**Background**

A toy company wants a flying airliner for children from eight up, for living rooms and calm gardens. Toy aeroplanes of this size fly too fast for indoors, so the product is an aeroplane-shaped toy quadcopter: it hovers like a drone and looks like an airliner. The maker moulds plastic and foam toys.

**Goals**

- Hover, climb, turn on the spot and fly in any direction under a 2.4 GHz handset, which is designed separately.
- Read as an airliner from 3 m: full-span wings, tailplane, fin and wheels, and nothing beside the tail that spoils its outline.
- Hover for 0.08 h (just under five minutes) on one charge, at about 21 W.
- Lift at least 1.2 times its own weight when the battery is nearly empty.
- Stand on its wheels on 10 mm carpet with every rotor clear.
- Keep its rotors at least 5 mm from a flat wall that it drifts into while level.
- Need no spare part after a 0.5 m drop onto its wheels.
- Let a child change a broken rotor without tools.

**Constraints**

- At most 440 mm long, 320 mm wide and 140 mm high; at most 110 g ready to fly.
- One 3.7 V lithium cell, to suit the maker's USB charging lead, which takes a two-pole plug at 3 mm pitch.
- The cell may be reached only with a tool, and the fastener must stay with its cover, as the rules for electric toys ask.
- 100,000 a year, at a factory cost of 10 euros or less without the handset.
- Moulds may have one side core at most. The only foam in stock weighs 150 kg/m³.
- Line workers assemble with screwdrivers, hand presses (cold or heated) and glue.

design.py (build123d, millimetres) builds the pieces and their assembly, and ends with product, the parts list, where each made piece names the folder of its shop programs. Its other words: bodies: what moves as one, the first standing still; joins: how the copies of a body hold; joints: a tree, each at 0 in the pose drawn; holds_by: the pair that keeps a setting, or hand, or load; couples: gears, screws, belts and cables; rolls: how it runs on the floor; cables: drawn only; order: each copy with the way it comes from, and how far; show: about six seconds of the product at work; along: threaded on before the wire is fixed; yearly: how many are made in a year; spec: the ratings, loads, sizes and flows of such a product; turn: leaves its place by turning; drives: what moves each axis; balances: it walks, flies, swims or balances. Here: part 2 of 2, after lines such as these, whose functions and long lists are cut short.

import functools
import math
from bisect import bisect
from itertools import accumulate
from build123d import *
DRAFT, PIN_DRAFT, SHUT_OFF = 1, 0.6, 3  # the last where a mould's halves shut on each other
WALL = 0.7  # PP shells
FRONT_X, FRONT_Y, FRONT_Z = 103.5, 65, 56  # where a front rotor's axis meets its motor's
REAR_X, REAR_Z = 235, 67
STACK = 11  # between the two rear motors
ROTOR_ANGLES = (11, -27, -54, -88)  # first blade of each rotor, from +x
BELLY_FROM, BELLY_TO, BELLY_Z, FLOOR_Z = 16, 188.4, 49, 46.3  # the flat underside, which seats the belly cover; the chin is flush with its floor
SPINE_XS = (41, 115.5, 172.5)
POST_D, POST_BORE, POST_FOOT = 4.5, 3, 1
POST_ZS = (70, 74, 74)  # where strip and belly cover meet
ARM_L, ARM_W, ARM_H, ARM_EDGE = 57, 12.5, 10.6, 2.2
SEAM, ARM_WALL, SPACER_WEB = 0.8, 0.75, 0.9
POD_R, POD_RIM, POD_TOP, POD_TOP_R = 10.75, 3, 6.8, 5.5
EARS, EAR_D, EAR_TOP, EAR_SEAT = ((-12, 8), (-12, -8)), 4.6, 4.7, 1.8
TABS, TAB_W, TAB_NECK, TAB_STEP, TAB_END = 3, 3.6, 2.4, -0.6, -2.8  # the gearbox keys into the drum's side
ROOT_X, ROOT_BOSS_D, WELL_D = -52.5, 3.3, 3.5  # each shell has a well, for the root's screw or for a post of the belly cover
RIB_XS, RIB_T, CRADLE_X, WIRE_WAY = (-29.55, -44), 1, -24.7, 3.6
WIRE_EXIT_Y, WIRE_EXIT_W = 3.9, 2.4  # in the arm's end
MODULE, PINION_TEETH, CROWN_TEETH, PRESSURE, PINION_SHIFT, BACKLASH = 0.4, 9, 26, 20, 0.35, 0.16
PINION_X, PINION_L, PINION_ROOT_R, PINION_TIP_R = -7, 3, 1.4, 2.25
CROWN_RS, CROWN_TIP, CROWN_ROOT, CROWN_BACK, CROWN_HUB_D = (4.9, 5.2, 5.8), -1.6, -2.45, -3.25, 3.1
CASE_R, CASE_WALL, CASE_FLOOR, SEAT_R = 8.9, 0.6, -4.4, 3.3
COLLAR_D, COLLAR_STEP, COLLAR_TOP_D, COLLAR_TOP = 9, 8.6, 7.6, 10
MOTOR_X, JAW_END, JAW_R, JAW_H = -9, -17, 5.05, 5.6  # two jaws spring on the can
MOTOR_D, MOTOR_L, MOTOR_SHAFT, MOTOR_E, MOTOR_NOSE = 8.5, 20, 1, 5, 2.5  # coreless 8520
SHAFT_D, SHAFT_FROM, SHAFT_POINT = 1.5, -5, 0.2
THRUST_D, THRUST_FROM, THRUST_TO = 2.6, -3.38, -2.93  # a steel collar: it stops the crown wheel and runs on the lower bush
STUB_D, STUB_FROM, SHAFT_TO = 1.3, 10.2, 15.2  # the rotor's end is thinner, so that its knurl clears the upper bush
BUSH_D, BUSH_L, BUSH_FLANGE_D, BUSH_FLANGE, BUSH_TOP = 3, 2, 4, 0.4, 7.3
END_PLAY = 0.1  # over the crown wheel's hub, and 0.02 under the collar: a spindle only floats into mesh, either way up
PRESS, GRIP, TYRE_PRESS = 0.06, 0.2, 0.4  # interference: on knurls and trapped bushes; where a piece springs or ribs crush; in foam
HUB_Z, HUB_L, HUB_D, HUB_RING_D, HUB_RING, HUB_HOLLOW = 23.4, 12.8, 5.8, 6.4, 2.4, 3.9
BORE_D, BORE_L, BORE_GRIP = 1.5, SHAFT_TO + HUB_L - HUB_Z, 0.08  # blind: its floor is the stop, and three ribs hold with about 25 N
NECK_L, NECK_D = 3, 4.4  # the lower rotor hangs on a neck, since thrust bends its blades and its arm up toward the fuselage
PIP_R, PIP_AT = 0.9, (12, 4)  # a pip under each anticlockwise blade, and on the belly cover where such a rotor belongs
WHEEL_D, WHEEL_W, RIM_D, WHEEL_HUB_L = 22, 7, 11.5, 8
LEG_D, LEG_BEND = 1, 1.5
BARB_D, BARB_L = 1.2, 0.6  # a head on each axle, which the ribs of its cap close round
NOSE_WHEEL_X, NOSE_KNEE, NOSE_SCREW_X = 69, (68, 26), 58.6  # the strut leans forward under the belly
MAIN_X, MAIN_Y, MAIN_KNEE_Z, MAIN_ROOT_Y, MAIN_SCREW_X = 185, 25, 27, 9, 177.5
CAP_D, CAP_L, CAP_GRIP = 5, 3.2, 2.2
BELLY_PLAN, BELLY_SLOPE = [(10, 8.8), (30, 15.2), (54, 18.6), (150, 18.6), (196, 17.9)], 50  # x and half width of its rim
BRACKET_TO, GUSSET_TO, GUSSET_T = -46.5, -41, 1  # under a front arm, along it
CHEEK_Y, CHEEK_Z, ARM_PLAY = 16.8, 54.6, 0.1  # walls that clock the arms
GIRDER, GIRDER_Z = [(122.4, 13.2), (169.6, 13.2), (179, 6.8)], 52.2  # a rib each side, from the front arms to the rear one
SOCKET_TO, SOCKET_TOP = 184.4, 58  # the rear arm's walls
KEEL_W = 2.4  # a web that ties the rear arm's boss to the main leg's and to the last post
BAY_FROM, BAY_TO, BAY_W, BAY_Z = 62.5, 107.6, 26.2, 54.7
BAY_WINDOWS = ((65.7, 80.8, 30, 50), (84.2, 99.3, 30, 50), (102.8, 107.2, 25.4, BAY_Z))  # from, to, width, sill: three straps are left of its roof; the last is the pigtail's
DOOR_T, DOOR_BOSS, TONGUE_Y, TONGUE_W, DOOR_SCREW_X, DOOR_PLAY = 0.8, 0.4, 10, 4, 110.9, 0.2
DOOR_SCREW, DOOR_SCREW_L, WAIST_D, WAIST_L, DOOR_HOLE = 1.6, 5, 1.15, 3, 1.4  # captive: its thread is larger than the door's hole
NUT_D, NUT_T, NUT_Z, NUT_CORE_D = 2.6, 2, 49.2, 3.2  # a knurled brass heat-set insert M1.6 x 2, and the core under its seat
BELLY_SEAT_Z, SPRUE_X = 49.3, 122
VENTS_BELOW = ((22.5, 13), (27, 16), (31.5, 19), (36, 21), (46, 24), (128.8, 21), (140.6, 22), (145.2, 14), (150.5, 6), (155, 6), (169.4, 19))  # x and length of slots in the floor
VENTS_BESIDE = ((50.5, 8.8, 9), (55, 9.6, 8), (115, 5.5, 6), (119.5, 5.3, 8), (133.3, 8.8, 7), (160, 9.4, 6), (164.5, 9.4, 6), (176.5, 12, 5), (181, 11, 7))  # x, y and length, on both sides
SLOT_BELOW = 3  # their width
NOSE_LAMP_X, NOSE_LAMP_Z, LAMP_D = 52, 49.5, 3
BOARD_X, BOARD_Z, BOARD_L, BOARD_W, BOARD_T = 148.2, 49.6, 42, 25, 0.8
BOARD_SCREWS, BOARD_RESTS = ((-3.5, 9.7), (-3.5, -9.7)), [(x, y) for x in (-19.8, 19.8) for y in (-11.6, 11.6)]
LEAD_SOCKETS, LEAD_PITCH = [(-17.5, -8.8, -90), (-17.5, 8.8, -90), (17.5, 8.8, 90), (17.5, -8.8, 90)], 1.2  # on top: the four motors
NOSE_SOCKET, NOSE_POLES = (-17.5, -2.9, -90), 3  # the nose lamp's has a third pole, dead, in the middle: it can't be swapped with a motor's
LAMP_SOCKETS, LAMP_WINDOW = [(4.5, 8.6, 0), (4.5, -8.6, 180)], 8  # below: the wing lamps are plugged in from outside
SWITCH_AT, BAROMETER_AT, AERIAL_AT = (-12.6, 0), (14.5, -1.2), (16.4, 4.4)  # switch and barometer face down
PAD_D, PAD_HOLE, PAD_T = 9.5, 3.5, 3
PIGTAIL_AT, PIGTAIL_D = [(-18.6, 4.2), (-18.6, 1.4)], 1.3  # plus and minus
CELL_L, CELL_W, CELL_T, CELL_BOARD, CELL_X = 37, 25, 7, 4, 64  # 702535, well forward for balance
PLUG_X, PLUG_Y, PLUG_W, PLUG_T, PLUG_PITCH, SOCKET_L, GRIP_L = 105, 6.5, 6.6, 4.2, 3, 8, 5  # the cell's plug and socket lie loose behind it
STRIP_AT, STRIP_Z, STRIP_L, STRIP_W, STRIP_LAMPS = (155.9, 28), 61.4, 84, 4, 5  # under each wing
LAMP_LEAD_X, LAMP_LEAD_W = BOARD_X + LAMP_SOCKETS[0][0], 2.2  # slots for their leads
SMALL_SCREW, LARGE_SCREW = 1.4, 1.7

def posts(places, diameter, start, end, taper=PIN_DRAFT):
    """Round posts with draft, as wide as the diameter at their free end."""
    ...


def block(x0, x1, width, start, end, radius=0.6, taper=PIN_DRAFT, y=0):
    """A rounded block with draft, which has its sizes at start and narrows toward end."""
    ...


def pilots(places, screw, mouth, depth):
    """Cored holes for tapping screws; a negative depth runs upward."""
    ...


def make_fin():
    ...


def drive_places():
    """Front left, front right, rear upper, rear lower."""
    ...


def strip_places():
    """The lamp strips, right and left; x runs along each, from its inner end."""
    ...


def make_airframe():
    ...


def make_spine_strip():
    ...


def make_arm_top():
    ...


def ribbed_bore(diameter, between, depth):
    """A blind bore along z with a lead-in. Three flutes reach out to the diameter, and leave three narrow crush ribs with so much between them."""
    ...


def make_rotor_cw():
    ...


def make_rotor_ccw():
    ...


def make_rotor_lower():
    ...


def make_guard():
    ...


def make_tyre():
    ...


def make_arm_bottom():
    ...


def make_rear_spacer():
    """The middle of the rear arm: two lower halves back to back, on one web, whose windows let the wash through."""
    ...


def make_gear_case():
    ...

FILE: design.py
def motor_room(length=15):
    """The motor's seat, with its shoulder and the way for the pinion."""
    seat, way = (MOTOR_D - GRIP) / 2, PINION_TIP_R + 0.25
    with BuildPart() as room:
        with BuildSketch():
            Polygon((-7.4, 0), (-7.4, way), (MOTOR_X, way), (MOTOR_X, seat), (JAW_END + 1, seat + 0.07), (JAW_END, MOTOR_D / 2 + 0.1),
                    (MOTOR_X - length, MOTOR_D / 2 + 0.1 + 0.012 * length), (MOTOR_X - length, 0), align=None)
        revolve(axis=Axis.X)
    return room.part


def make_gear_cover():
    lip, shoulder, seat = CASE_R - CASE_WALL + GRIP / 2, POD_TOP - ARM_WALL, (BUSH_D - PRESS) / 2
    with BuildPart() as cover:
        with BuildSketch(Plane.XZ):
            Polygon((lip - CASE_WALL, -0.3), (lip - 0.2, -0.3), (lip, 0), (lip, SEAM), (CASE_R, SEAM), (CASE_R - 0.05, POD_RIM - 0.1), (COLLAR_D / 2 + 0.5, shoulder),
                    (COLLAR_D / 2, shoulder), (COLLAR_D / 2 - 0.05, COLLAR_STEP - 0.3), (COLLAR_D / 2 - 0.35, COLLAR_STEP), (COLLAR_TOP_D / 2, COLLAR_STEP),
                    (COLLAR_TOP_D / 2 - 0.03, COLLAR_TOP - 0.3), (COLLAR_TOP_D / 2 - 0.35, COLLAR_TOP), (seat, COLLAR_TOP), (seat, BUSH_TOP + 0.2), (seat + 0.2, BUSH_TOP),
                    (2.15, BUSH_TOP), (2.17, COLLAR_TOP - CASE_WALL), (3.17, COLLAR_TOP - CASE_WALL), (3.2, COLLAR_STEP - CASE_WALL), (3.85, COLLAR_STEP - CASE_WALL - 0.1),
                    (3.9, shoulder - CASE_WALL), (COLLAR_D / 2 + 0.3, shoulder - CASE_WALL), (lip - CASE_WALL - 0.07, POD_RIM), align=None)
        revolve(axis=Axis.Z)
        with BuildSketch(Plane.XY.offset(SEAM)):
            with PolarLocations(POD_R - 1.15, TABS):
                Rectangle(2, TAB_W)
        extrude(amount=POD_RIM - 0.1 - SEAM)
        with Locations((-6.2, 0, 0)):
            Box(4, 2 * JAW_R + 0.3, ARM_H, align=(Align.MAX, Align.CENTER, Align.CENTER), mode=Mode.SUBTRACT)  # for the motor's shoulder
    return cover.part


def flank(radius):
    """Half the angle of a pinion tooth at a radius, without backlash, and the pressure angle there."""
    involute, pressure = lambda a: math.tan(a) - a, math.radians(PRESSURE)
    here = math.acos(min(MODULE * PINION_TEETH / 2 * math.cos(pressure) / radius, 1))
    return (math.pi / 2 + 2 * PINION_SHIFT * math.tan(pressure)) / PINION_TEETH + involute(pressure) - involute(here), here


def make_pinion():
    pitch = MODULE * PINION_TEETH / 2
    base, root, tip = pitch * math.cos(math.radians(PRESSURE)), PINION_ROOT_R, PINION_TIP_R
    at = lambda r, side: (r * math.cos(a := flank(r)[0] - BACKLASH / 4 / pitch), side * r * math.sin(a))
    with BuildPart() as pinion:
        with BuildSketch():
            with BuildLine():
                for side in (1, -1):
                    Line(at(root - 0.1, side), at(base, side))
                    Spline([at(base + (tip - base) * k / 4, side) for k in range(5)])
                ThreePointArc(at(tip, 1), (tip, 0), at(tip, -1))
                Line(at(root - 0.1, 1), at(root - 0.1, -1))
            tooth = make_face()
            with PolarLocations(0, PINION_TEETH):
                add(tooth)
            Circle(root)
        extrude(amount=PINION_L)
        with Locations(Location((0, 0, 0), (180, 0, 0))):
            CounterSinkHole((MOTOR_SHAFT - PRESS) / 2, MOTOR_SHAFT / 2 + 0.15, PINION_L, 60)
    return pinion.part


def crown_tooth():
    """A face gear's tooth: at each radius, that of the rack which rolls with the pinion there."""
    wires = []
    for radius in CROWN_RS:
        rolling = max(radius, CROWN_RS[1]) * PINION_TEETH / CROWN_TEETH
        half, pressure = flank(rolling)
        width = lambda z: math.pi * radius / CROWN_TEETH - rolling * half - BACKLASH / 4 - (z + rolling) * math.tan(pressure)
        wires.append(Wire.make_polygon([(radius, side * width(z), z) for side, z in ((-1, CROWN_ROOT), (1, CROWN_ROOT), (1, CROWN_TIP), (-1, CROWN_TIP))]))
    return Solid.make_loft(wires, ruled=True)


def make_crown_wheel():
    top, rim = BUSH_TOP - BUSH_FLANGE - END_PLAY, CROWN_RS[-1] + 0.1
    with BuildPart() as wheel:
        with BuildSketch(Plane.XZ):
            Polygon((0, THRUST_TO), (THRUST_D / 2 + 0.05, THRUST_TO), (THRUST_D / 2 + 0.1, CROWN_BACK), (rim, CROWN_BACK), (rim, CROWN_ROOT),
                    (CROWN_HUB_D / 2 + 0.7, CROWN_ROOT), (CROWN_HUB_D / 2 + 0.1, CROWN_ROOT + 0.6), (CROWN_HUB_D / 2 - 0.05, top), (0, top), align=None)
        revolve(axis=Axis.Z)
        with PolarLocations(0, CROWN_TEETH, 180 / CROWN_TEETH):
            add(crown_tooth())
        with Locations((0, 0, top)):
            CounterSinkHole((SHAFT_D - PRESS) / 2, SHAFT_D / 2 + 0.15, top - CROWN_BACK, 60)
    return wheel.part


def shaft_profile():
    """Radius and height, from one end of the axis round to the other."""
    r, stub = SHAFT_D / 2, STUB_D / 2
    return [(0, SHAFT_FROM), (r - SHAFT_POINT, SHAFT_FROM), (r, SHAFT_FROM + SHAFT_POINT), (r, THRUST_FROM), (THRUST_D / 2, THRUST_FROM), (THRUST_D / 2, THRUST_TO), (r, THRUST_TO),
            (r, STUB_FROM - 0.4), (stub, STUB_FROM), (stub, SHAFT_TO - SHAFT_POINT), (stub - SHAFT_POINT, SHAFT_TO), (0, SHAFT_TO)]


def make_rotor_shaft():
    with BuildPart() as shaft:  # knurled for the crown wheel and the rotor
        with BuildSketch(Plane.XZ):
            Polygon(*shaft_profile(), align=None)
        revolve(axis=Axis.Z)
    return shaft.part


def make_bush():
    with BuildPart() as bush:  # the flange stands on z = 0
        Cylinder(BUSH_FLANGE_D / 2, BUSH_FLANGE, align=(Align.CENTER, Align.CENTER, Align.MIN))
        Cylinder(BUSH_D / 2, BUSH_L - BUSH_FLANGE, align=(Align.CENTER, Align.CENTER, Align.MAX))
        chamfer(bush.edges().group_by(Axis.Z)[0], 0.15)
        Hole(SHAFT_D / 2 + 0.02)
    return bush.part


def make_motor_can():
    with BuildPart() as can:
        Cylinder(MOTOR_D / 2, MOTOR_L, align=(Align.CENTER, Align.CENTER, Align.MAX))
        fillet(can.edges().group_by(Axis.Z)[-1], 0.4)
        with Locations((0, 0, 0.2)):
            Cylinder(MOTOR_NOSE / 2, 0.6)
        with Locations((0, 0, -MOTOR_L)):
            Cylinder(MOTOR_D / 2 - 0.5, 0.8, mode=Mode.SUBTRACT)  # the brush cap lies inside the rim
        with BuildSketch(Plane.XY.offset(0.5)):
            Circle(MOTOR_SHAFT / 2 + 0.03)
        extrude(amount=1.5 - MOTOR_L, mode=Mode.SUBTRACT)
    return can.part


def make_motor_shaft():
    with BuildPart() as shaft:  # its end is knurled
        with Locations((0, 0, MOTOR_E)):
            Cylinder(MOTOR_SHAFT / 2, MOTOR_E + MOTOR_L - 3, align=(Align.CENTER, Align.CENTER, Align.MAX))
        chamfer(shaft.edges().group_by(Axis.Z)[-1], 0.1)
    return shaft.part


def board_place():
    return Location((BOARD_X, 0, BOARD_Z))


def on_board(places):
    return [(BOARD_X + x, y) for x, y, *_ in places]


def belly_pan(inset):
    """The shallow pan under the airframe; with an inset, the room inside it."""
    side = [(x, y - inset / math.cos(math.radians(BELLY_SLOPE))) for x, y in BELLY_PLAN]
    with BuildPart() as pan:
        with BuildSketch(Plane.XY.offset(BELLY_Z)) as plan:
            Polygon(*[(x, -y) for x, y in side], *side[::-1], align=None)
            fillet(plan.vertices().filter_by_position(Axis.X, BELLY_FROM, BELLY_TO), 80)
        extrude(amount=FLOOR_Z + inset - BELLY_Z, taper=BELLY_SLOPE)
        add(block(BELLY_FROM + inset, BELLY_TO - inset, 50, BELLY_Z + 0.1, FLOOR_Z - 1, taper=2), mode=Mode.INTERSECT)
    return pan.part


def ribs(lines, top):
    """Ribs on the belly cover's floor and sides, each from a point to a point."""
    with BuildPart() as group:
        for a, b in lines:
            with BuildSketch(Plane.XY.offset(top)):
                SlotCenterPoint((Vector(a) + Vector(b)) / 2, b, WALL)
            extrude(amount=FLOOR_Z - top, taper=-PIN_DRAFT)
        add(outside_pan(), mode=Mode.SUBTRACT)
    return group.part


@functools.cache
def outside_pan():
    """What lies under the middle of the pan's wall."""
    with BuildPart() as room:
        add(block(0, BELLY_TO + 9, 60, BELLY_Z, FLOOR_Z - 1))
        add(belly_pan(WALL / 2), mode=Mode.SUBTRACT)
    return room.part


def door_tab(play, start, end):
    with BuildPart() as tab:
        with BuildSketch(Plane.XY.offset(start)):
            SlotCenterPoint((DOOR_SCREW_X - 3, 0), (DOOR_SCREW_X, 0), 4.6 + 2 * play)
        extrude(amount=end - start)
    return tab.part


def belly_hollows():
    """What opens to below: the cell's bay, the door's seats, the cores of posts and bosses, and the slots for the wing lamps' leads."""
    under = FLOOR_Z - 1
    with BuildPart() as room:
        add(block(BAY_FROM, BAY_TO, BAY_W, under, BAY_Z))
        add(block(CELL_X + CELL_L + 0.3, CELL_X + CELL_L + 1.1, 8, BAY_Z + 0.1, BAY_Z - 3, 0.2), mode=Mode.SUBTRACT)  # the cell's stop
        with Locations([(BAY_FROM - WALL - 0.1, y, under) for y in (TONGUE_Y, -TONGUE_Y)]):
            Box(2, TONGUE_W + 2 * DOOR_PLAY, 1.1 + WALL + DOOR_T + DOOR_PLAY, align=(Align.MIN, Align.CENTER, Align.MIN))
        add([door_tab(DOOR_PLAY, under, FLOOR_Z + DOOR_T), posts([(DOOR_SCREW_X, 0)], NUT_CORE_D, under, NUT_Z - WALL), posts([(REAR_X + ROOT_X, 0)], WELL_D, under, BELLY_SEAT_Z)])
        add([posts([(x, 0)], 1.7, under, z - 5.5) for x, z in zip(SPINE_XS, POST_ZS)])
        add([pilots([(x, 0)], LARGE_SCREW, under, -6) for x in (NOSE_SCREW_X, MAIN_SCREW_X)])
        add([block(LAMP_LEAD_X - LAMP_LEAD_W / 2, LAMP_LEAD_X + LAMP_LEAD_W / 2, 10, BOARD_Z, under, 0.3, -SHUT_OFF, y) for y in (16, -16)])
    return room.part


def bay_windows():
    return [block(start, end, width, sill - 0.1, FRONT_Z, 1, -SHUT_OFF) for start, end, width, sill in BAY_WINDOWS]


def saddle_room(place, floor):
    return block(WALL - ARM_L, BRACKET_TO - WALL, ARM_W - 2 * WALL, -ARM_H / 2, floor - FRONT_Z, 0.3).moved(place)


def arm_saddle(place):
    """Under a front arm: a hollow bracket that stands out of the pan, with a gusset, and two cheeks."""
    floor, seat, wide = FLOOR_Z - FRONT_Z, -ARM_H / 2, ARM_W + 2 * ARM_PLAY
    with BuildPart() as cheeks:
        add(block(-ARM_L, GUSSET_TO, wide + 2 * WALL, CHEEK_Z - FRONT_Z, floor + WALL / 2, 0.3, -PIN_DRAFT).moved(place))
        add(block(BAY_TO + 0.2, BAY_TO + 3, 5.2, CHEEK_Z, FLOOR_Z + WALL / 2, 0.3, 0, math.copysign(BAY_W / 2 - 2, place.position.Y)))
        add(block(-ARM_L - 2, GUSSET_TO, wide - 0.1, seat, ARM_H, 0.3, -PIN_DRAFT).moved(place), mode=Mode.SUBTRACT)
        add(block(BELLY_FROM, BELLY_TO, 2 * CHEEK_Y, FLOOR_Z, FRONT_Z), mode=Mode.INTERSECT)
        add(outside_pan(), mode=Mode.SUBTRACT)
    with BuildPart() as saddle:
        add([cheeks.part, block(-ARM_L + 1, BRACKET_TO, ARM_W + 0.1, BELLY_Z - FRONT_Z, floor).moved(place), block(-ARM_L + 1, BRACKET_TO, ARM_W + 0.1, BELLY_Z - FRONT_Z, seat).moved(place)])
        with BuildSketch(Plane(place * Plane.XZ.location)):
            Polygon((BRACKET_TO - 0.5, floor + 0.6), (BRACKET_TO, floor + 0.6), (GUSSET_TO, seat - 0.7), (GUSSET_TO, seat), (BRACKET_TO - 0.5, seat), align=None)
        extrude(amount=GUSSET_T / 2, both=True)
    return saddle.part


def make_belly_cover():
    floor, seat, root = FLOOR_Z + WALL / 2, FRONT_Z - ARM_H / 2, REAR_X + ROOT_X
    fronts = drive_places()[:2]
    roots = [tuple((place * Location((ROOT_X, 0, 0))).position) for place in fronts]
    with BuildPart() as belly:
        add(belly_pan(0))
        add(belly_pan(WALL), mode=Mode.SUBTRACT)
        add([arm_saddle(place) for place in fronts])
        add([saddle_room(place, FLOOR_Z + WALL) for place in fronts], mode=Mode.SUBTRACT)
        add([block(BAY_FROM - WALL, BAY_TO + WALL, BAY_W + 2 * WALL, floor, BAY_Z + WALL, 1.3), door_tab(DOOR_PLAY + WALL, floor, FLOOR_Z + DOOR_T + WALL)])
        add([posts([(x, 0)], ROOT_BOSS_D - 0.2, floor, z) for x, z in zip(SPINE_XS, POST_ZS)])
        add([posts(roots, ROOT_BOSS_D, floor, FRONT_Z + SEAM - ARM_WALL), posts([(root, 0)], ROOT_BOSS_D, floor, REAR_Z - STACK - SEAM - ARM_WALL),
             posts([(root, 0)], WELL_D + 2 * WALL, floor, seat), posts([(MAIN_SCREW_X, 0), (NOSE_SCREW_X, 0)], ROOT_BOSS_D, floor, seat),
             posts([(DOOR_SCREW_X, 0)], 2 * NUT_D, floor, NUT_Z + NUT_T), posts([(NOSE_LAMP_X, 0)], LAMP_D + 1.6, floor, NOSE_LAMP_Z),
             posts(on_board(BOARD_SCREWS), 2.8, floor, BOARD_Z), posts(on_board(BOARD_RESTS), 1.2, floor, BOARD_Z)])
        for side in (1, -1):
            girder = [(x, side * y) for x, y in GIRDER]
            add([ribs(zip(girder, girder[1:]), GIRDER_Z), ribs([(girder[-1], (SOCKET_TO, girder[-1][1]))], SOCKET_TOP), ribs([((GIRDER[0][0] + 0.2, side * 11.4), (SPRUE_X + 3, 0))], seat)])
        add(ribs([((x, -y), (x, y)) for x, y in ((SPINE_XS[0], 15), (SPINE_XS[2], 11), (SOCKET_TO - 0.2, 16))], seat))  # their ends locate the foam
        add(ribs([((NOSE_LAMP_X, 0), (BAY_FROM - WALL, 0)), ((DOOR_SCREW_X, 0), (SPRUE_X + 3, 0)), ((root, 0), (BELLY_TO - WALL, 0))], BELLY_Z))
        add(block(SPINE_XS[2], root, KEEL_W, seat, floor, taper=-PIN_DRAFT))
        with BuildSketch(Plane.XY.offset(FLOOR_Z)):  # vents, and openings for the switch and the wing lamps' plugs
            for x, length in VENTS_BELOW:
                with Locations((x, 0)):
                    SlotOverall(length, SLOT_BELOW, rotation=90)
            for x, y, length in VENTS_BESIDE:
                with Locations((x, y), (x, -y)):
                    SlotOverall(length, SLOT_BELOW, rotation=90)
            with Locations(on_board([SWITCH_AT])):
                RectangleRounded(4.3, 9.1, 0.3)
            with Locations([(x, y - math.copysign(0.4, y)) for x, y in on_board(LAMP_SOCKETS)]):
                RectangleRounded(LAMP_WINDOW, LAMP_WINDOW, 2)
        extrude(amount=WALL, mode=Mode.SUBTRACT)
        with BuildSketch(Plane.XY.offset(FLOOR_Z)):  # ridges that keep the legs from turning, the sprue's stub, and the pips of the anticlockwise rotors
            beside = LEG_BEND + LEG_D
            with Locations((NOSE_SCREW_X + beside, -1), (NOSE_SCREW_X - beside, -1)):
                Rectangle(0.9, 5)
            with Locations((MAIN_SCREW_X, beside), (MAIN_SCREW_X, -beside)):
                Rectangle(3.6, 0.9)
            with Locations((MAIN_X + LEG_D, 0)):
                Rectangle(0.9, 14)
            with Locations((SPRUE_X, 0), (roots[1][0] - 1, roots[1][1] + 3), (root - 2, 6)):
                Circle(PIP_R)
        extrude(amount=0.1 - LEG_D)
        add(belly_hollows(), mode=Mode.SUBTRACT)
        add(bay_windows(), mode=Mode.SUBTRACT)
        add([pilots([(x, 0)], SMALL_SCREW, z, 4.8) for x, z in zip(SPINE_XS, POST_ZS)], mode=Mode.SUBTRACT)
        add([pilots(roots, LARGE_SCREW, FRONT_Z + SEAM - ARM_WALL, 9), pilots(on_board(BOARD_SCREWS), SMALL_SCREW, BOARD_Z, 4),
             posts([(root, 0), (DOOR_SCREW_X, 0)], LARGE_SCREW + 0.1, FRONT_Z, FLOOR_Z, 0), posts([(NOSE_LAMP_X, 0)], LAMP_D + 0.1, FLOOR_Z - 1, NOSE_LAMP_Z + 1, 0)], mode=Mode.SUBTRACT)
        with BuildSketch(Plane((DOOR_SCREW_X, 0, NUT_Z))):  # the nut is pressed in hot from above: its knurl bears the driver's push, its seat the screw's pull
            Circle(NUT_D / 2)
        extrude(amount=NUT_T, mode=Mode.SUBTRACT)
        with BuildSketch(Plane((NOSE_LAMP_X, 0, FLOOR_Z))):  # crush ribs grip the lamp
            with PolarLocations((LAMP_D - GRIP) / 2 + 0.4, 3):
                Circle(0.4)
        extrude(amount=NOSE_LAMP_Z - FLOOR_Z - 0.4)
    return belly.part


def make_cell_door():
    middle = (BAY_FROM + BAY_TO) / 2
    with BuildPart() as door:
        add([block(BAY_FROM + 1.5 * DOOR_PLAY, BAY_TO - DOOR_PLAY, BAY_W - 2 * DOOR_PLAY, FLOOR_Z + DOOR_T, FLOOR_Z), door_tab(0, FLOOR_Z - DOOR_BOSS, FLOOR_Z + DOOR_T)])
        with Locations([(BAY_FROM - 0.5, y, FLOOR_Z + WALL + 0.05 + DOOR_T / 2) for y in (TONGUE_Y, -TONGUE_Y)]):
            Box(3.6, TONGUE_W, DOOR_T)
        chamfer(door.edges().group_by(Axis.X)[0].sort_by(Axis.Z)[:2], 0.3)
        with Locations([(BAY_FROM + 0.8, y, FLOOR_Z + DOOR_T) for y in (TONGUE_Y, -TONGUE_Y)]):
            Box(1, TONGUE_W, DOOR_T)
        add([block(BAY_FROM + 2, BAY_TO - 1, WALL + 0.1, FLOOR_Z + 0.1, FLOOR_Z - 1.2, 0.3, y=y) for y in (TONGUE_Y, -TONGUE_Y)])
        add(block(BAY_TO - 1.6 - WALL, BAY_TO - 1.5, 2 * TONGUE_Y, FLOOR_Z + 0.1, FLOOR_Z - 1.1, 0.3))  # it leads the cell's weight from the ribs to the screw
        with BuildSketch(Plane.XY.offset(FLOOR_Z - DOOR_BOSS)):
            with Locations((DOOR_SCREW_X, 0)):
                Circle(DOOR_HOLE / 2)
            with Locations((middle - 2, 0)):
                with GridLocations(18, 4.6, 2, 4):
                    SlotOverall(16, 3)  # the cell's vents
        extrude(amount=DOOR_BOSS + DOOR_T, mode=Mode.SUBTRACT)
    return door.part


def nose_leg_corners():
    z, side = FLOOR_Z - LEG_D / 2, -WHEEL_HUB_L / 2 - LEG_BEND
    back, front = NOSE_SCREW_X + LEG_BEND, NOSE_SCREW_X - LEG_BEND
    return [(NOSE_WHEEL_X, WHEEL_HUB_L / 2 + 0.2 + CAP_GRIP, WHEEL_D / 2), (NOSE_WHEEL_X, side, WHEEL_D / 2), (NOSE_KNEE[0], side, NOSE_KNEE[1]), (back, side, z),
            (back, LEG_BEND, z), (front, LEG_BEND, z), (front, -4, z)]


def main_leg_corners():
    z, side = FLOOR_Z - LEG_D / 2, MAIN_Y - WHEEL_HUB_L / 2 - LEG_BEND
    right = [(MAIN_X, MAIN_Y + WHEEL_HUB_L / 2 + 0.2 + CAP_GRIP, WHEEL_D / 2), (MAIN_X, side, WHEEL_D / 2), (MAIN_X, side, MAIN_KNEE_Z), (MAIN_X, MAIN_ROOT_Y, z),
             (MAIN_X, LEG_BEND, z), (MAIN_SCREW_X - LEG_BEND, LEG_BEND, z)]
    return right + [(x, -y, z) for x, y, z in right[::-1]]


def bent_wire(corners, axles):
    """A leg: straight runs between the corners, each rounded to the bending pin."""
    points = [Vector(p) for p in corners]
    with BuildPart() as leg:
        with BuildLine() as path:
            last = points[0]
            for a, b, c in zip(points, points[1:], points[2:]):
                come, go = (b - a).normalized(), (c - b).normalized()
                cut = LEG_BEND * math.tan(math.radians(come.get_angle(go)) / 2)
                if (b - come * cut - last).length > 1e-6:
                    Line(last, b - come * cut)
                TangentArc(b - come * cut, last := b + go * cut, tangent=come)
            Line(last, points[-1])
        with BuildSketch(Plane(points[0], z_dir=points[1] - points[0])):
            Circle(LEG_D / 2)
        sweep(path=path.wire())
        for end, inner in ((points[0], points[1]), (points[-1], points[-2]))[:axles]:
            with BuildSketch(Plane(end, z_dir=inner - end)):
                Circle(BARB_D / 2)
            extrude(amount=BARB_L)
    return leg.part


def make_nose_leg():
    return bent_wire(nose_leg_corners(), 1)


def make_main_leg():
    return bent_wire(main_leg_corners(), 2)


def make_wheel_hub():
    face, back, end, rim, boss = WHEEL_W / 2, 1.5 - WHEEL_W / 2, WHEEL_HUB_L / 2, RIM_D / 2, 1.45
    with BuildPart() as hub:
        with BuildSketch(Plane.XZ):
            Polygon((0, -end), (boss, -end), (boss + 0.1, face - WALL - 0.3), (rim - WALL - 0.15, face - WALL), (rim - WALL - 0.05, back), (rim - 0.3, back), (rim - 0.06, back + 0.4),
                    (rim + 0.02, face - 0.3), (rim - 0.3, face), (boss + 0.4, face - 0.3), (boss, end), (0, end), align=None)
        revolve(axis=Axis.Z)
        with Locations(Location((0, 0, -end), (180, 0, 0))):
            CounterSinkHole(BARB_D / 2 + 0.05, BARB_D / 2 + 0.25, WHEEL_HUB_L)
    return hub.part


def make_axle_cap():
    with BuildPart() as cap:
        with BuildSketch():
            Circle(CAP_D / 2)
        extrude(amount=CAP_L, taper=4)
        fillet(cap.edges().group_by(Axis.Z)[-1], 0.8)
        add(ribbed_bore(BARB_D + 0.1, LEG_D - BORE_GRIP, CAP_GRIP), mode=Mode.SUBTRACT)
    return cap.part


def switch_pins():
    return [(SWITCH_AT[0], SWITCH_AT[1] + y) for y in (-2.5, 0, 2.5)]


def make_flight_board():
    with BuildPart() as board:
        with BuildSketch():
            RectangleRounded(BOARD_L, BOARD_W, 1)
            with Locations(*BOARD_SCREWS):
                Circle(SMALL_SCREW / 2 + 0.1, mode=Mode.SUBTRACT)
            with Locations(*switch_pins(), AERIAL_AT):
                Circle(0.45, mode=Mode.SUBTRACT)
            with Locations(*PIGTAIL_AT):
                Circle(PIGTAIL_D / 2, mode=Mode.SUBTRACT)
        extrude(amount=BOARD_T)
    return board.part


def make_barometer_pad():
    with BuildPart() as pad:  # a felt ring round the chip, squeezed by the belly cover: air passes through it, and draughts don't
        with BuildSketch():
            Circle(PAD_D / 2)
            Circle(PAD_HOLE / 2, mode=Mode.SUBTRACT)
        extrude(amount=PAD_T)
    return pad.part


def make_lead_socket(poles=2):
    with BuildPart() as socket:  # Pico-EZmate; the leads leave at -y
        Box(poles * LEAD_PITCH + 1.8, 4.4, 1.5, align=(Align.CENTER, Align.CENTER, Align.MIN))
        add(make_lead_plug(poles, -0.03), mode=Mode.SUBTRACT)
    return socket.part


def make_lead_plug(poles=2, grown=0):
    width = poles * LEAD_PITCH + 0.8
    with BuildPart() as plug:
        with BuildSketch(Plane.XY.offset(0.3)):
            Rectangle(width + grown, 3.4 + grown)
            with Locations((0, -1.2)):
                Rectangle(width - 1, 2.2)
            with Locations((width / 2, 1.7)):
                Rectangle(1.2, 1.2, mode=Mode.SUBTRACT)  # key
        extrude(amount=1.3)
    return plug.part


def make_nose_socket():
    return make_lead_socket(NOSE_POLES)


def make_nose_plug():
    return make_lead_plug(NOSE_POLES)

def make_cell_socket():
    with BuildPart() as socket:  # on a pigtail, which leaves at z = 0
        Box(PLUG_T, PLUG_W, SOCKET_L, align=(Align.CENTER, Align.CENTER, Align.MIN))
        add(make_cell_plug(-0.03), mode=Mode.SUBTRACT)
    return socket.part


def make_cell_plug(grown=0):
    with BuildPart() as plug:
        with BuildSketch(Plane.XY.offset(SOCKET_L)):
            Rectangle(PLUG_T - 1.4 + grown, PLUG_W - 1.2 + grown)
            with Locations((PLUG_T / 2 - 0.7, 0)):
                Rectangle(0.7, 1)  # key
        extrude(amount=-4.6)
        with Locations((0, 0, SOCKET_L)):
            Box(PLUG_T, PLUG_W, GRIP_L, align=(Align.CENTER, Align.CENTER, Align.MIN))
        with Locations([(x, 0, SOCKET_L + z) for x in (PLUG_T / 2, -PLUG_T / 2) for z in (1.2, 2.5, 3.8)]):
            Box(0.6, PLUG_W, 0.6, mode=Mode.SUBTRACT)  # for the fingers
    return plug.part


def make_switch_body():
    with BuildPart() as body:  # SS12D00, 3 pins at 2.5 pitch
        with Locations((0, 0, 1.75)):
            Box(8.1, 3.3, 3.5)
        with Locations((0, 0, 2.15)):
            Box(8.5, 3.7, 2.7)
        with Locations((0, 0, 3.5)):
            Box(4.2, 1.7, 2, mode=Mode.SUBTRACT)
        with Locations([(x, 0, -1.2) for x in (-2.5, 0, 2.5)]):
            Box(0.6, 0.4, 4)
    return body.part


def make_switch_lever():
    with BuildPart() as lever:
        with Locations((-1, 0, 2.55)):
            Box(2, 1.5, 3.95, align=(Align.CENTER, Align.CENTER, Align.MIN))
    return lever.part


def make_cell():
    with BuildPart() as cell:  # the taped protection board lies at x = 0
        with Locations((CELL_BOARD, 0, 0)):
            Box(CELL_L - CELL_BOARD, CELL_W, CELL_T, align=(Align.MIN, Align.CENTER, Align.MIN))
        fillet(cell.edges().filter_by(Axis.X), 2)
        with Locations((0, 0, 0.4)):
            Box(CELL_BOARD, CELL_W - 0.6, CELL_T - 0.8, align=(Align.MIN, Align.CENTER, Align.MIN))
    return cell.part


def make_nose_lamp():
    with BuildPart() as lamp:  # 3 mm LED; the flange stands on z = 0
        with Locations((0, 0, 0.5)):
            Cylinder(1.9, 1)
        with Locations((0, 0, 2.35)):
            Cylinder(LAMP_D / 2, 2.7)
        with Locations((0, 0, 3.7)):
            Sphere(LAMP_D / 2, arc_size1=0, align=(Align.CENTER, Align.CENTER, Align.MIN))
        with Locations((0, 1.27, -2), (0, -1.27, -2)):
            Box(0.5, 0.5, 4)
    return lamp.part


def make_lamp_strip():
    with BuildPart() as strip:
        Box(STRIP_L, STRIP_W, 0.4, align=(Align.MIN, Align.CENTER, Align.MAX))
        with Locations((STRIP_L / 2 + 2, 0, -0.8)):
            with GridLocations(STRIP_L / STRIP_LAMPS, 1, STRIP_LAMPS, 1):
                Box(3.2, 1.6, 0.8)
    return strip.part


def tapping_screw(d, length, head_d, head_h, washer_d=0):
    """A blunt pan head screw for plastics, with a cross recess."""
    with BuildPart() as screw:
        Cylinder(head_d / 2, head_h, align=(Align.CENTER, Align.CENTER, Align.MIN))
        fillet(screw.edges().group_by(Axis.Z)[-1], 0.4 * head_h)
        if washer_d:
            Cylinder(washer_d / 2, 0.4, align=(Align.CENTER, Align.CENTER, Align.MIN))
        Cylinder(d / 2, length - 0.3 * d, align=(Align.CENTER, Align.CENTER, Align.MAX))
        with Locations((0, 0, 0.15 * d - length)):
            Cone(0.3 * d, d / 2, 0.3 * d)
        with BuildSketch(Plane.XY.offset(head_h)):
            Rectangle(0.55 * head_d, 0.35)
            Rectangle(0.35, 0.55 * head_d)
        extrude(amount=-0.55 * head_h, mode=Mode.SUBTRACT)
    return screw.part


def make_small_screw():
    return tapping_screw(SMALL_SCREW, 4, 2.7, 1.15)


def make_belly_screw():
    return tapping_screw(LARGE_SCREW, 10, 3.2, 1.4)


def make_arm_screw():
    return tapping_screw(LARGE_SCREW, 6, 3.2, 1.4)


def make_leg_screw():
    return tapping_screw(LARGE_SCREW, 5, 3.2, 1.4, 5)


def make_door_screw():
    with BuildPart() as screw:
        add(tapping_screw(DOOR_SCREW, DOOR_SCREW_L, 3.2, 1.3))
        with BuildSketch():
            Circle(DOOR_SCREW)
            Circle(WAIST_D / 2, mode=Mode.SUBTRACT)
        extrude(amount=-WAIST_L, mode=Mode.SUBTRACT)
    return screw.part


def make_door_nut():
    with BuildPart() as nut:
        with BuildSketch():
            Circle(NUT_D / 2)
            Circle(DOOR_SCREW / 2, mode=Mode.SUBTRACT)
        extrude(amount=-NUT_T)
    return nut.part


DRIVES = drive_places()
NAMES = ("front left", "front right", "rear upper", "rear lower")
ROTORS = ("Rotor CW-1", "Rotor CCW-1", "Rotor CCW-2", "Rotor lower-1")
FLIP = Location((0, 0, 0), (180, 0, 0))
MOTOR = Location((MOTOR_X, 0, 0), (0, 90, 0))
HUBS = [Location((place * Location((0, 0, HUB_Z - (HUB_L - NECK_L if place is DRIVES[3] else 0)))).position, (0, 0, angle)) for place, angle in zip(DRIVES, ROTOR_ANGLES)]
WHEELS = [Location((NOSE_WHEEL_X, 0, WHEEL_D / 2), (90, 0, 0)), Location((MAIN_X, -MAIN_Y, WHEEL_D / 2), (90, 0, 0)), Location((MAIN_X, MAIN_Y, WHEEL_D / 2), (-90, 0, 0))]
CAPS = [place * Location((0, 0, WHEEL_HUB_L / 2 + 0.2)) for place in (WHEELS[0] * FLIP, *WHEELS[1:])]
SOCKETS = [*(board_place() * Location((x, y, BOARD_T), (0, 0, angle)) for x, y, angle in LEAD_SOCKETS),
           *(board_place() * Location((x, y, 0), (0, 0, angle)) * FLIP for x, y, angle in LAMP_SOCKETS)]
NOSE_PLUG = board_place() * Location((*NOSE_SOCKET[:2], BOARD_T), (0, 0, NOSE_SOCKET[2]))
SWITCH = board_place() * Location((*SWITCH_AT, 0), (0, 0, 90)) * FLIP
CELL_Z = FLOOR_Z + DOOR_T
CELL_SOCKET = Location((PLUG_X, PLUG_Y, CELL_Z + PLUG_W / 2), (90, 0, 0))
NOSE_LAMP = Location((NOSE_LAMP_X, 0, NOSE_LAMP_Z + 1)) * FLIP

if __name__ == "__main__":
    arm_top, arm_bottom, case, cover, bush = make_arm_top(), make_arm_bottom(), make_gear_case(), make_gear_cover(), make_bush()
    can, spindle, pinion, crown, shaft = make_motor_can(), make_motor_shaft(), make_pinion(), make_crown_wheel(), make_rotor_shaft()
    rotor_ccw, guard, tyre, wheel_hub, cap = make_rotor_ccw(), make_guard(), make_tyre(), make_wheel_hub(), make_axle_cap()
    socket, plug, strip = make_lead_socket(), make_lead_plug(), make_lamp_strip()
    screw, arm_screw, leg_screw = make_small_screw(), make_arm_screw(), make_leg_screw()
    assembly = Compound(children=[
        Location() * make_airframe(),  # Airframe-1
        Location() * make_fin(),  # Fin-1
        Location() * make_spine_strip(),  # Spine strip-1
        Location() * make_belly_cover(),  # Belly cover-1
        Location() * make_cell_door(),  # Cell door-1
        *[place * arm_top for place in DRIVES],  # Arm top
        *[place * arm_bottom for place in DRIVES[:2]],  # Arm bottom
        DRIVES[2] * make_rear_spacer(),  # Rear spacer-1
        *[place * case for place in DRIVES],  # Gear case
        *[place * cover for place in DRIVES],  # Gear cover
        *[place * Location((0, 0, CASE_FLOOR + CASE_WALL)) * bush for place in DRIVES],  # Bush
        *[place * Location((0, 0, BUSH_TOP)) * FLIP * bush for place in DRIVES],  # Bush
        *[place * MOTOR * can for place in DRIVES],  # Motor can
        *[place * MOTOR * spindle for place in DRIVES],  # Motor shaft
        *[place * Location((PINION_X, 0, 0), (0, 90, 0)) * pinion for place in DRIVES],  # Pinion
        *[place * crown for place in DRIVES],  # Crown wheel
        *[place * shaft for place in DRIVES],  # Rotor shaft
        HUBS[0] * make_rotor_cw(),  # Rotor CW-1
        *[place * rotor_ccw for place in HUBS[1:3]],  # Rotor CCW
        HUBS[3] * make_rotor_lower(),  # Rotor lower-1
        *[place * guard for place in DRIVES[:2]],  # Guard
        Location() * make_nose_leg(),  # Nose leg-1
        Location() * make_main_leg(),  # Main leg-1
        *[place * wheel_hub for place in WHEELS],  # Wheel hub
        *[place * tyre for place in WHEELS],  # Tyre
        *[place * cap for place in CAPS],  # Axle cap
        board_place() * make_flight_board(),  # Flight board-1
        board_place() * Location((*BAROMETER_AT, -PAD_T)) * make_barometer_pad(),  # Barometer pad-1
        *[place * socket for place in SOCKETS],  # Lead socket
        *[place * plug for place in SOCKETS],  # Lead plug
        NOSE_PLUG * make_nose_socket(),  # Nose socket-1
        NOSE_PLUG * make_nose_plug(),  # Nose plug-1
        CELL_SOCKET * make_cell_socket(),  # Cell socket-1
        CELL_SOCKET * make_cell_plug(),  # Cell plug-1
        SWITCH * make_switch_body(),  # Switch body-1
        SWITCH * make_switch_lever(),  # Switch lever-1
        Location((CELL_X + CELL_L, 0, CELL_Z), (0, 0, 180)) * make_cell(),  # Cell-1
        NOSE_LAMP * make_nose_lamp(),  # Nose lamp-1
        *[place * strip for place in strip_places()],  # Lamp strip
        *[place * Location((x, y, EAR_SEAT)) * screw for place in DRIVES for x, y in EARS],  # Small screw
        *[Location((x, 0, z + POST_FOOT)) * screw for x, z in zip(SPINE_XS, POST_ZS)],  # Small screw
        *[board_place() * Location((x, y, BOARD_T)) * screw for x, y in BOARD_SCREWS],  # Small screw
        *[place * Location((ROOT_X, 0, SEAM + ARM_WALL)) * arm_screw for place in DRIVES[:3]],  # Arm screw
        Location((REAR_X + ROOT_X, 0, BELLY_SEAT_Z)) * FLIP * make_belly_screw(),  # Belly screw-1
        *[Location((x, 0, FLOOR_Z - LEG_D)) * FLIP * leg_screw for x in (NOSE_SCREW_X, MAIN_SCREW_X)],  # Leg screw
        Location((DOOR_SCREW_X, 0, FLOOR_Z - DOOR_BOSS)) * FLIP * make_door_screw(),  # Door screw-1
        Location((DOOR_SCREW_X, 0, NUT_Z + NUT_T)) * make_door_nut(),  # Door nut-1
    ])


def point(place, *at):
    return [round(v, 3) for v in (place * Location(at)).position]


def way(place, *along):
    return [round(v, 5) for v in ((place * Location(along)).position - place.position).normalized()]


def via(place, at, along):
    return ["craft", point(place, *at), way(place, *along)]


def into_plug(place, pole, poles=2):
    """Pole 1 is pin 1, the plus; the other is the last pin."""
    return via(place, (-pole * (poles - 1) * LEAD_PITCH / 2, -2.3, 0.95), (0, 1, 0))


def motor_lead(k, pole):
    """From the brush cap along the arm, past the root's well and out of the arm's end, to its plug."""
    place, back, side = DRIVES[k], (-1, 0, 0), (1, -1, 1, 1)[k]
    lane = pole * (-1, -1, -1, 1)[k]
    y = side * WIRE_EXIT_Y + 0.45 * lane
    loop = [via(CRAFT, (SPRUE_X + 1, -7 * side + 0.5 * pole, 53.5), (1, 0, -1))] if k < 2 else []
    return [via(place, (MOTOR_X - MOTOR_L + 0.4, lane, 0), back), via(place, (RIB_XS[0] - 2, lane, 0), back), via(place, (RIB_XS[1], side + 0.45 * lane, 0), (-1, 0.3 * side, 0)),
            via(place, (ROOT_X, y, 0), back), via(place, (-ARM_L, y, 0), back), *loop, into_plug(SOCKETS[k], pole)]


def cell_lead(pole):
    z = CELL_Z + (PLUG_W + pole * PLUG_PITCH) / 2
    return [via(CRAFT, (CELL_X + CELL_L, -11.2, z), (1, 0, 0)), via(CELL_SOCKET, (0, pole * PLUG_PITCH / 2, SOCKET_L + GRIP_L), DOWN)]


def pigtail(pole):
    """Up through the bay's roof and along to the board, with slack: socket and plug come out of the bay to be pulled apart."""
    hole, y, z = PIGTAIL_AT[pole < 0], 11.2 - 0.75 * pole, 61 - 0.75 * pole
    return [via(CELL_SOCKET, (0, pole * PLUG_PITCH / 2, 0), DOWN), via(CRAFT, (PLUG_X, y, BAY_Z + 1.2), UP), via(CRAFT, (PLUG_X + 2, 5.5, z + 3), (0.7, -0.7, 0.3)),
            via(CRAFT, (SPINE_XS[1], 4.2 + 0.75 * pole, 66), (1, 0, 0)), via(board_place(), (*hole, 8), DOWN), via(board_place(), (*hole, BOARD_T), DOWN)]


def wing_lead(place, number, pole):
    """Along the strip's groove, down the slot in the fuselage's side and in under the belly cover's rib."""
    x, y, _ = into_plug(SOCKETS[number], pole)[1]
    side = math.copysign(1, y)
    return [via(place, (0, side * (BOARD_X + LAMP_SOCKETS[0][0] - x), -0.4), (-1, 0, 0)), via(CRAFT, (x, 21.6 * side, 58.6), (0, -side, -1)), into_plug(SOCKETS[number], pole)]


def lead(d, colour, through):
    return {"d": d, "finish": f"{colour} plastic", "through": through}


def drive_steps(k):
    place, n = DRIVES[k], k + 1
    up, down, inboard = way(place, 0, 0, 1), way(place, 0, 0, -1), way(place, -1, 0, 0)
    return [
        {"group": f"spindle {n}", "steps": [{"put": [f"Crown wheel-{n}"]}, {"put": [f"Rotor shaft-{n}"], "from": down, "travel": 20}]},
        {"group": f"cover {n}", "steps": [{"put": [f"Gear cover-{n}"]}, {"put": [f"Bush-{n + 4}"], "from": down, "travel": 12}]},
        {"group": f"motor {n}", "steps": [{"put": [f"Motor can-{n}", f"Motor shaft-{n}"]}, {"put": [f"Pinion-{n}"], "from": way(place, 1, 0, 0), "travel": 6}]},
        {"group": f"drive {n}", "steps": [
            {"put": [f"Gear case-{n}"]}, {"put": [f"Bush-{n}"], "from": up, "travel": 12}, {"put": [f"@spindle {n}"], "from": up, "travel": 12},
            {"put": [f"@cover {n}"], "from": up, "travel": 22}, {"put": [f"@motor {n}"], "from": inboard, "travel": 18}]}]


def pod_steps(k):
    up = way(DRIVES[k], 0, 0, 1)
    return [{"put": [f"@drive {k + 1}"], "from": up, "travel": 10}, {"put": [f"Arm top-{k + 1}"], "from": up, "travel": 22},
            {"put": copies("Small screw", 2 * k + 1, 2 * k + 2), "from": up, "travel": 10}]


def copies(name, first, last):
    return [f"{name}-{n}" for n in range(first, last + 1)]


def made(name, material, finish):
    return {name: {"folder": name.lower().replace(" ", "_"), "material": material, "finish": finish}}


def screw_entry(name, d, length, grams):
    return {"bought": f"{name} {d} x {length} for plastics, cross recess", "material": "steel", "finish": "zinc steel", "grams": grams,
            "threads": [{"male": True, "d": d, "pitch": -round(0.45 * d, 2), "from": [0, 0, 0], "to": [0, 0, -length]}]}


UP, DOWN, CRAFT = [0, 0, 1], [0, 0, -1], Location()
WHITE, RATIO = "#f4f4f0 plastic", CROWN_TEETH / PINION_TEETH
MOTOR_NAME = "coreless motor 8.5 x 20, shaft 1 x 5 with a knurled end, 3.7 V, 50000 rpm"
SWITCH_NAME = "slide switch SPDT, 8.5 x 3.7, 2 mm travel, lever 3"
WHEEL_NAMES = ("nose wheel", "left wheel", "right wheel")
POLES = (("red", 1), ("black", -1))
SPIN = (-1, 1, 1, -1)  # seen from above: the pairs' torques cancel

product = {
    "name": "Airliner toy drone with four rotors",
    "yearly": 100000,
    "pieces": {
        **made("Airframe", "foam", WHITE), **made("Fin", "foam", WHITE),  # the stock foam weighs 150
        **made("Spine strip", "PP", WHITE), **made("Belly cover", "PP", WHITE), **made("Cell door", "PP", WHITE),
        **made("Arm top", "PP", WHITE), **made("Arm bottom", "PP", WHITE), **made("Rear spacer", "PP", WHITE),
        **made("Gear case", "PA6", "black plastic"), **made("Gear cover", "PA6", "black plastic"),
        **made("Pinion", "PA6", WHITE), **made("Crown wheel", "acetal (POM)", WHITE), **made("Rotor shaft", "stainless steel 304", "stainless steel"),
        **made("Rotor CW", "PP", WHITE), **made("Rotor CCW", "PP", WHITE), **made("Rotor lower", "PP", WHITE), **made("Guard", "PA6", WHITE),
        **made("Nose leg", "spring steel", "zinc steel"), **made("Main leg", "spring steel", "zinc steel"),
        **made("Wheel hub", "PP", WHITE), **made("Tyre", "foam", "black rubber"), **made("Axle cap", "PP", WHITE),
        **made("Flight board", "FR4", "red"), **made("Barometer pad", "felt", "black felt"),
        "Bush": {"bought": "flanged sintered bush 1.5 x 3 x 2, flange 4 x 0.4", "material": "sintered bronze", "finish": "bronze", "grams": 0.08},
        "Motor can": {"bought": MOTOR_NAME, "material": "steel, nickel plated", "finish": "nickel", "grams": 4.8},
        "Motor shaft": {"bought": MOTOR_NAME, "material": "stainless steel", "finish": "steel", "grams": 0.18},
        "Lead socket": {"bought": "board socket, 2 poles, 1.2 pitch, 3 A, keyed", "material": "LCP", "finish": "black plastic", "grams": 0.03},
        "Lead plug": {"bought": "wire plug, 2 poles, 1.2 pitch, 3 A, keyed", "material": "PBT", "finish": "white plastic", "grams": 0.03},
        "Nose socket": {"bought": "board socket, 3 poles, 1.2 pitch, 2 A, keyed", "material": "LCP", "finish": "black plastic", "grams": 0.04},
        "Nose plug": {"bought": "wire plug, 3 poles, 1.2 pitch, 2 A, keyed", "material": "PBT", "finish": "white plastic", "grams": 0.04},
        "Cell socket": {"bought": "inline socket, 2 poles, 3 pitch, 15 A, keyed", "material": "PA66", "finish": "white plastic", "grams": 0.2},
        "Cell plug": {"bought": "inline plug, 2 poles, 3 pitch, 15 A, keyed", "material": "PA66", "finish": "white plastic", "grams": 0.2},
        "Switch body": {"bought": SWITCH_NAME, "material": "zinc steel", "finish": "zinc steel", "grams": 0.24},
        "Switch lever": {"bought": SWITCH_NAME, "material": "pom", "finish": "black plastic", "grams": 0.04},
        "Cell": {"bought": "lithium polymer pouch cell 702535, 3.7 V, 550 mAh, 25 C, with protection board (15 A) and thermistor", "material": "cell in aluminium foil",
                 "finish": "aluminium", "grams": 13},
        "Nose lamp": {"bought": "LED 3 mm, red, 2 V 10 mA", "material": "epoxy", "finish": "red", "grams": 0.1},
        "Lamp strip": {"bought": "flexible LED strip, 5 colour-changing lamps with resistors, 3.7 V 50 mA, self-adhesive", "material": "polyimide", "finish": "white plastic", "grams": 0.3},
        "Small screw": screw_entry("pan head tapping screw", SMALL_SCREW, 4, 0.07),
        "Belly screw": screw_entry("pan head tapping screw", LARGE_SCREW, 10, 0.2),
        "Arm screw": screw_entry("pan head tapping screw", LARGE_SCREW, 6, 0.14),
        "Door screw": {"bought": "captive pan head screw M1.6 x 5, waisted, cross recess", "material": "steel", "finish": "zinc steel", "grams": 0.11,
                       "threads": [{"male": True, "d": DOOR_SCREW, "pitch": 0.35, "from": [0, 0, -WAIST_L], "to": [0, 0, -DOOR_SCREW_L]}]},
        "Door nut": {"bought": "INSERT M1.6x2"},
        "Leg screw": screw_entry("washer head tapping screw", LARGE_SCREW, 5, 0.17),
    },
    "bodies": {
        "craft": ["Airframe-1"],
        **{f"{name} rotor": [ROTORS[k], f"Rotor shaft-{k + 1}", f"Crown wheel-{k + 1}"] for k, name in enumerate(NAMES)},
        **{f"{name} motor": [f"Motor shaft-{k + 1}", f"Pinion-{k + 1}"] for k, name in enumerate(NAMES)},
        **{name: [f"Wheel hub-{k + 1}", f"Tyre-{k + 1}"] for k, name in enumerate(WHEEL_NAMES)},
        "switch": ["Switch lever-1"],
    },
    "joins": [
        *[[f"{a}-{n}", f"{b}-{n}", "press"] for n in range(1, 5)
          for a, b in (("Bush", "Gear case"), ("Gear cover", "Gear case"), ("Motor can", "Gear case"), ("Motor shaft", "Pinion"), ("Rotor shaft", "Crown wheel"))],
        *[[f"Bush-{n + 4}", f"Gear cover-{n}", "press"] for n in range(1, 5)],
        *[[f"Rotor shaft-{k + 1}", name, "press"] for k, name in enumerate(ROTORS)],
        *[[f"Guard-{n}", f"Arm bottom-{n}", "press"] for n in (1, 2)],
        *[[f"Wheel hub-{n}", f"Tyre-{n}", "press"] for n in (1, 2, 3)],
        ["Nose leg-1", "Axle cap-1", "press"], ["Main leg-1", "Axle cap-2", "press"], ["Main leg-1", "Axle cap-3", "press"],
        *[[name, "Flight board-1", "solder"] for name in (*copies("Lead socket", 1, 6), "Nose socket-1", "Switch body-1")],
        *[[f"Lead plug-{n}", f"Lead socket-{n}", "press"] for n in range(1, 7)],  # plugs hold by their contacts and detents
        ["Nose plug-1", "Nose socket-1", "press"], ["Cell plug-1", "Cell socket-1", "press"],
        ["Barometer pad-1", "Flight board-1", "glue"], ["Nose lamp-1", "Belly cover-1", "press"], ["Door nut-1", "Belly cover-1", "press"],
        ["Fin-1", "Airframe-1", "glue"], ["Lamp strip-1", "Airframe-1", "glue"], ["Lamp strip-2", "Airframe-1", "glue"],
    ],
    "joints": [
        *[{"name": f"{name} rotor", "type": "hinge", "on": "craft", "moves": f"{name} rotor", "at": point(DRIVES[k], 0, 0, 0), "axis": UP} for k, name in enumerate(NAMES)],
        *[{"name": f"{name} motor", "type": "hinge", "on": "craft", "moves": f"{name} motor", "at": point(DRIVES[k], MOTOR_X, 0, 0), "axis": way(DRIVES[k], 1, 0, 0)}
          for k, name in enumerate(NAMES)],
        *[{"name": name, "type": "hinge", "on": "craft", "moves": name, "at": point(place, 0, 0, 0), "axis": [0, 1, 0]} for name, place in zip(WHEEL_NAMES, WHEELS)],
        {"name": "switch", "type": "slide", "on": "craft", "moves": "switch", "at": point(SWITCH, 0, 0, 3), "axis": way(SWITCH, 1, 0, 0), "range": [0, 2],
         "holds_by": ["Switch lever-1", "Switch body-1"]},
    ],
    "couples": [{"follows": f"{name} motor", "drive": f"{name} rotor", "ratio": -RATIO * way(DRIVES[k], 0, 0, 1)[2], "between": [f"Pinion-{k + 1}", f"Crown wheel-{k + 1}"]}
                for k, name in enumerate(NAMES)],
    # 0.71 mN m an ampere and 0.44 ohm, 26 to 9, 90% through the gears, less the motor's own friction: 4.9 mN m at 2.8 A, and 3 at 1.8 A.
    # A rotor reaches 11,500 rpm and lifts 47 g at 3.7 V; the lower one, in the wake, a quarter less, and the fuselage takes 16 g of the rear pair's.
    # That is 160 g for 98 g, which balance at x = 156: it hovers at 61% of full thrust, on 3 mN m and 1.8 A a motor.
    "drives": [{"joint": f"{name} rotor", "by": [f"Motor can-{k + 1}", f"Motor shaft-{k + 1}"], "rated": 0.003, "peak": 0.0049, "speed": 69000, "brake": False}
               for k, name in enumerate(NAMES)],
    "balances": True,
    "rolls": {"along": [-1, 0, 0], "wheels": [[name, f"Tyre-{k + 1}"] for k, name in enumerate(WHEEL_NAMES)]},
    # VBAT: the cell, 3.7 V, through its 15 A plug and the pigtail to J1 and the board's planes. 12.2 A at most; 5.8 A in hover, when the motors are on for 79% of the time.
    # +3V0: regulator U5 behind switch SW1, 3.0 V, 60 mA, for controller U1, gyro U2, barometer U3, radio U4 with its wire aerial, current amplifier U6 and watchdog U7.
    # Motors: front left J2 and Q1, front right J3 and Q2, rear upper J4 and Q3, rear lower J5 and Q4; each on a 60 A MOSFET, a 3 A plug and a pair of leads in its arm.
    # A blocked motor would draw 8.4 A: U1 reads its shunt (R31 to R34) through amplifier U6, at 0.5 V an ampere, in every pulse, holds it to 3 A, and stops all four if it stays there for 0.2 s at a short pulse.
    # Lamps: nose on the outer poles of J6, right wing on J7, left wing on J8, 110 mA together, switched by Q5. There are no brakes or encoders.
    # Stop: the handset's stop button, or SW1, takes the drive off all four gates, which their resistors then hold low.
    # So does U7, which resets U1 when its main loop has been silent for 0.2 s; U1 then waits for a new start from the handset.
    "cables": [
        # Seen on its shaft, the front left motor is bought to turn anticlockwise (white plus, black minus), the other three clockwise (red plus, blue minus); all four are one piece here
        *[lead(0.8, (("white", "black"), ("red", "blue"))[k > 0][pole < 0], motor_lead(k, pole)) for k in range(4) for pole in (1, -1)],
        *[lead(PIGTAIL_D, colour, route(pole)) for route in (cell_lead, pigtail) for colour, pole in POLES],
        *[lead(0.6, colour, [via(NOSE_LAMP, (0, 1.27 * pole, -4), DOWN), via(CRAFT, (BAY_FROM, -3.6 + 0.6 * pole, 58), (1, 0, 0)),
                             via(CRAFT, (SPINE_XS[1], -3.6 + 0.6 * pole, 57), (1, 0, 0)), into_plug(NOSE_PLUG, pole, NOSE_POLES)]) for colour, pole in POLES],
        *[lead(0.6, colour, wing_lead(place, number, pole)) for place, number in zip(strip_places(), (4, 5)) for colour, pole in POLES],
        # The aerial, a quarter wave of stiff wire, stands up from the board's planes into the empty cabin
        lead(0.5, "white", [via(board_place(), (*AERIAL_AT, BOARD_T), UP), via(board_place(), (AERIAL_AT[0] - 1, AERIAL_AT[1], 14), (-0.2, 0, 1)),
                            via(board_place(), (AERIAL_AT[0] - 10, AERIAL_AT[1] - 2, 26.5), (-1, -0.2, 0.8))]),
    ],
    "order": [
        *[step for k in range(4) for step in drive_steps(k)],
        *[{"group": f"arm {k + 1}", "steps": [{"put": [f"Arm bottom-{k + 1}"]}, *pod_steps(k)]} for k in (0, 1)],
        {"group": "rear arm", "steps": [{"put": ["Rear spacer-1"]}, *pod_steps(2), {"put": ["Arm screw-3"], "from": UP, "travel": 12}, *pod_steps(3)]},
        {"group": "board", "steps": [{"put": ["Flight board-1"]}, {"put": [*copies("Lead socket", 1, 4), "Nose socket-1"], "from": UP, "travel": 6},
                                     {"put": copies("Lead socket", 5, 6), "from": DOWN, "travel": 6},
                                     {"put": ["Switch body-1", "Switch lever-1"], "from": DOWN, "travel": 6}, {"put": ["Barometer pad-1"], "from": DOWN, "travel": 6}]},
        {"group": "foam", "steps": [{"put": ["Airframe-1"]}, {"put": ["Fin-1"], "from": UP, "travel": 8}]},
        *[{"group": name, "steps": [{"put": [f"Tyre-{k + 1}"]}, {"put": [f"Wheel hub-{k + 1}"], "from": way(WHEELS[k], 0, 0, 1), "travel": 10}]} for k, name in enumerate(WHEEL_NAMES)],
        {"put": ["Belly cover-1"]}, {"put": ["Door nut-1", "Nose lamp-1"], "from": UP, "travel": 10},
        {"put": ["@board"], "from": UP, "travel": 16}, {"put": copies("Small screw", 12, 13), "from": UP, "travel": 12},
        *[{"put": [f"@{name}"], "from": UP, "travel": 40} for name in ("arm 1", "arm 2", "rear arm")],
        {"put": copies("Arm screw", 1, 2), "from": UP, "travel": 14}, {"put": ["Belly screw-1"], "from": DOWN, "travel": 14},
        {"put": [*copies("Lead plug", 1, 4), "Nose plug-1"], "from": UP, "travel": 12},
        {"put": ["@foam"], "from": UP, "travel": 50}, {"put": ["Spine strip-1"], "from": UP, "travel": 20}, {"put": copies("Small screw", 9, 11), "from": UP, "travel": 20},
        {"put": copies("Lamp strip", 1, 2), "from": DOWN, "travel": 18}, {"put": copies("Lead plug", 5, 6), "from": DOWN, "travel": 8},
        {"put": ["Nose leg-1", "Main leg-1"], "from": DOWN, "travel": 8}, {"put": copies("Leg screw", 1, 2), "from": DOWN, "travel": 8},
        *[{"put": [part], "from": way(CAPS[k], 0, 0, 1), "travel": 14} for k, name in enumerate(WHEEL_NAMES) for part in (f"@{name}", f"Axle cap-{k + 1}")],
        {"put": copies("Guard", 1, 2), "from": UP, "travel": 30},
        {"put": list(ROTORS[:3]), "from": UP, "travel": 14}, {"put": [ROTORS[3]], "from": DOWN, "travel": 14},
        # Plug and socket are pushed together outside the bay, on their leads, and tucked in behind the cell
        {"group": "cell plug", "steps": [{"put": ["Cell socket-1"]}, {"put": ["Cell plug-1"], "from": [0, -1, 0], "travel": 8}]},
        {"put": ["Cell-1"], "path": [[0, 0, -8.4], [12, 0, -4]]}, {"put": ["@cell plug"], "from": DOWN, "travel": 12},
        {"put": ["Cell door-1"], "turn": {"at": [BAY_FROM - WALL, 0, FLOOR_Z + WALL], "axis": [0, 1, 0], "angle": 22}, "path": [[2.2, 0, -0.9], [4, 0, -6]]},
        {"put": ["Door screw-1"], "from": DOWN, "travel": 8},
    ],
    "show": [
        {"move": {"switch": 2}, "seconds": 0.5}, {"light": True, "seconds": 0.5},
        {"move": {f"{name} rotor": 720 * SPIN[k] for k, name in enumerate(NAMES)}, "seconds": 2},
        {"move": {**{f"{name} rotor": 2880 * SPIN[k] for k, name in enumerate(NAMES)}, "roll": 120}, "seconds": 3, "steady": True},
    ],
    "spec": {"grams": 98, "size": [400, 286, 127], "volts": 3.7, "watts": 21, "run_hours": 0.08},
}
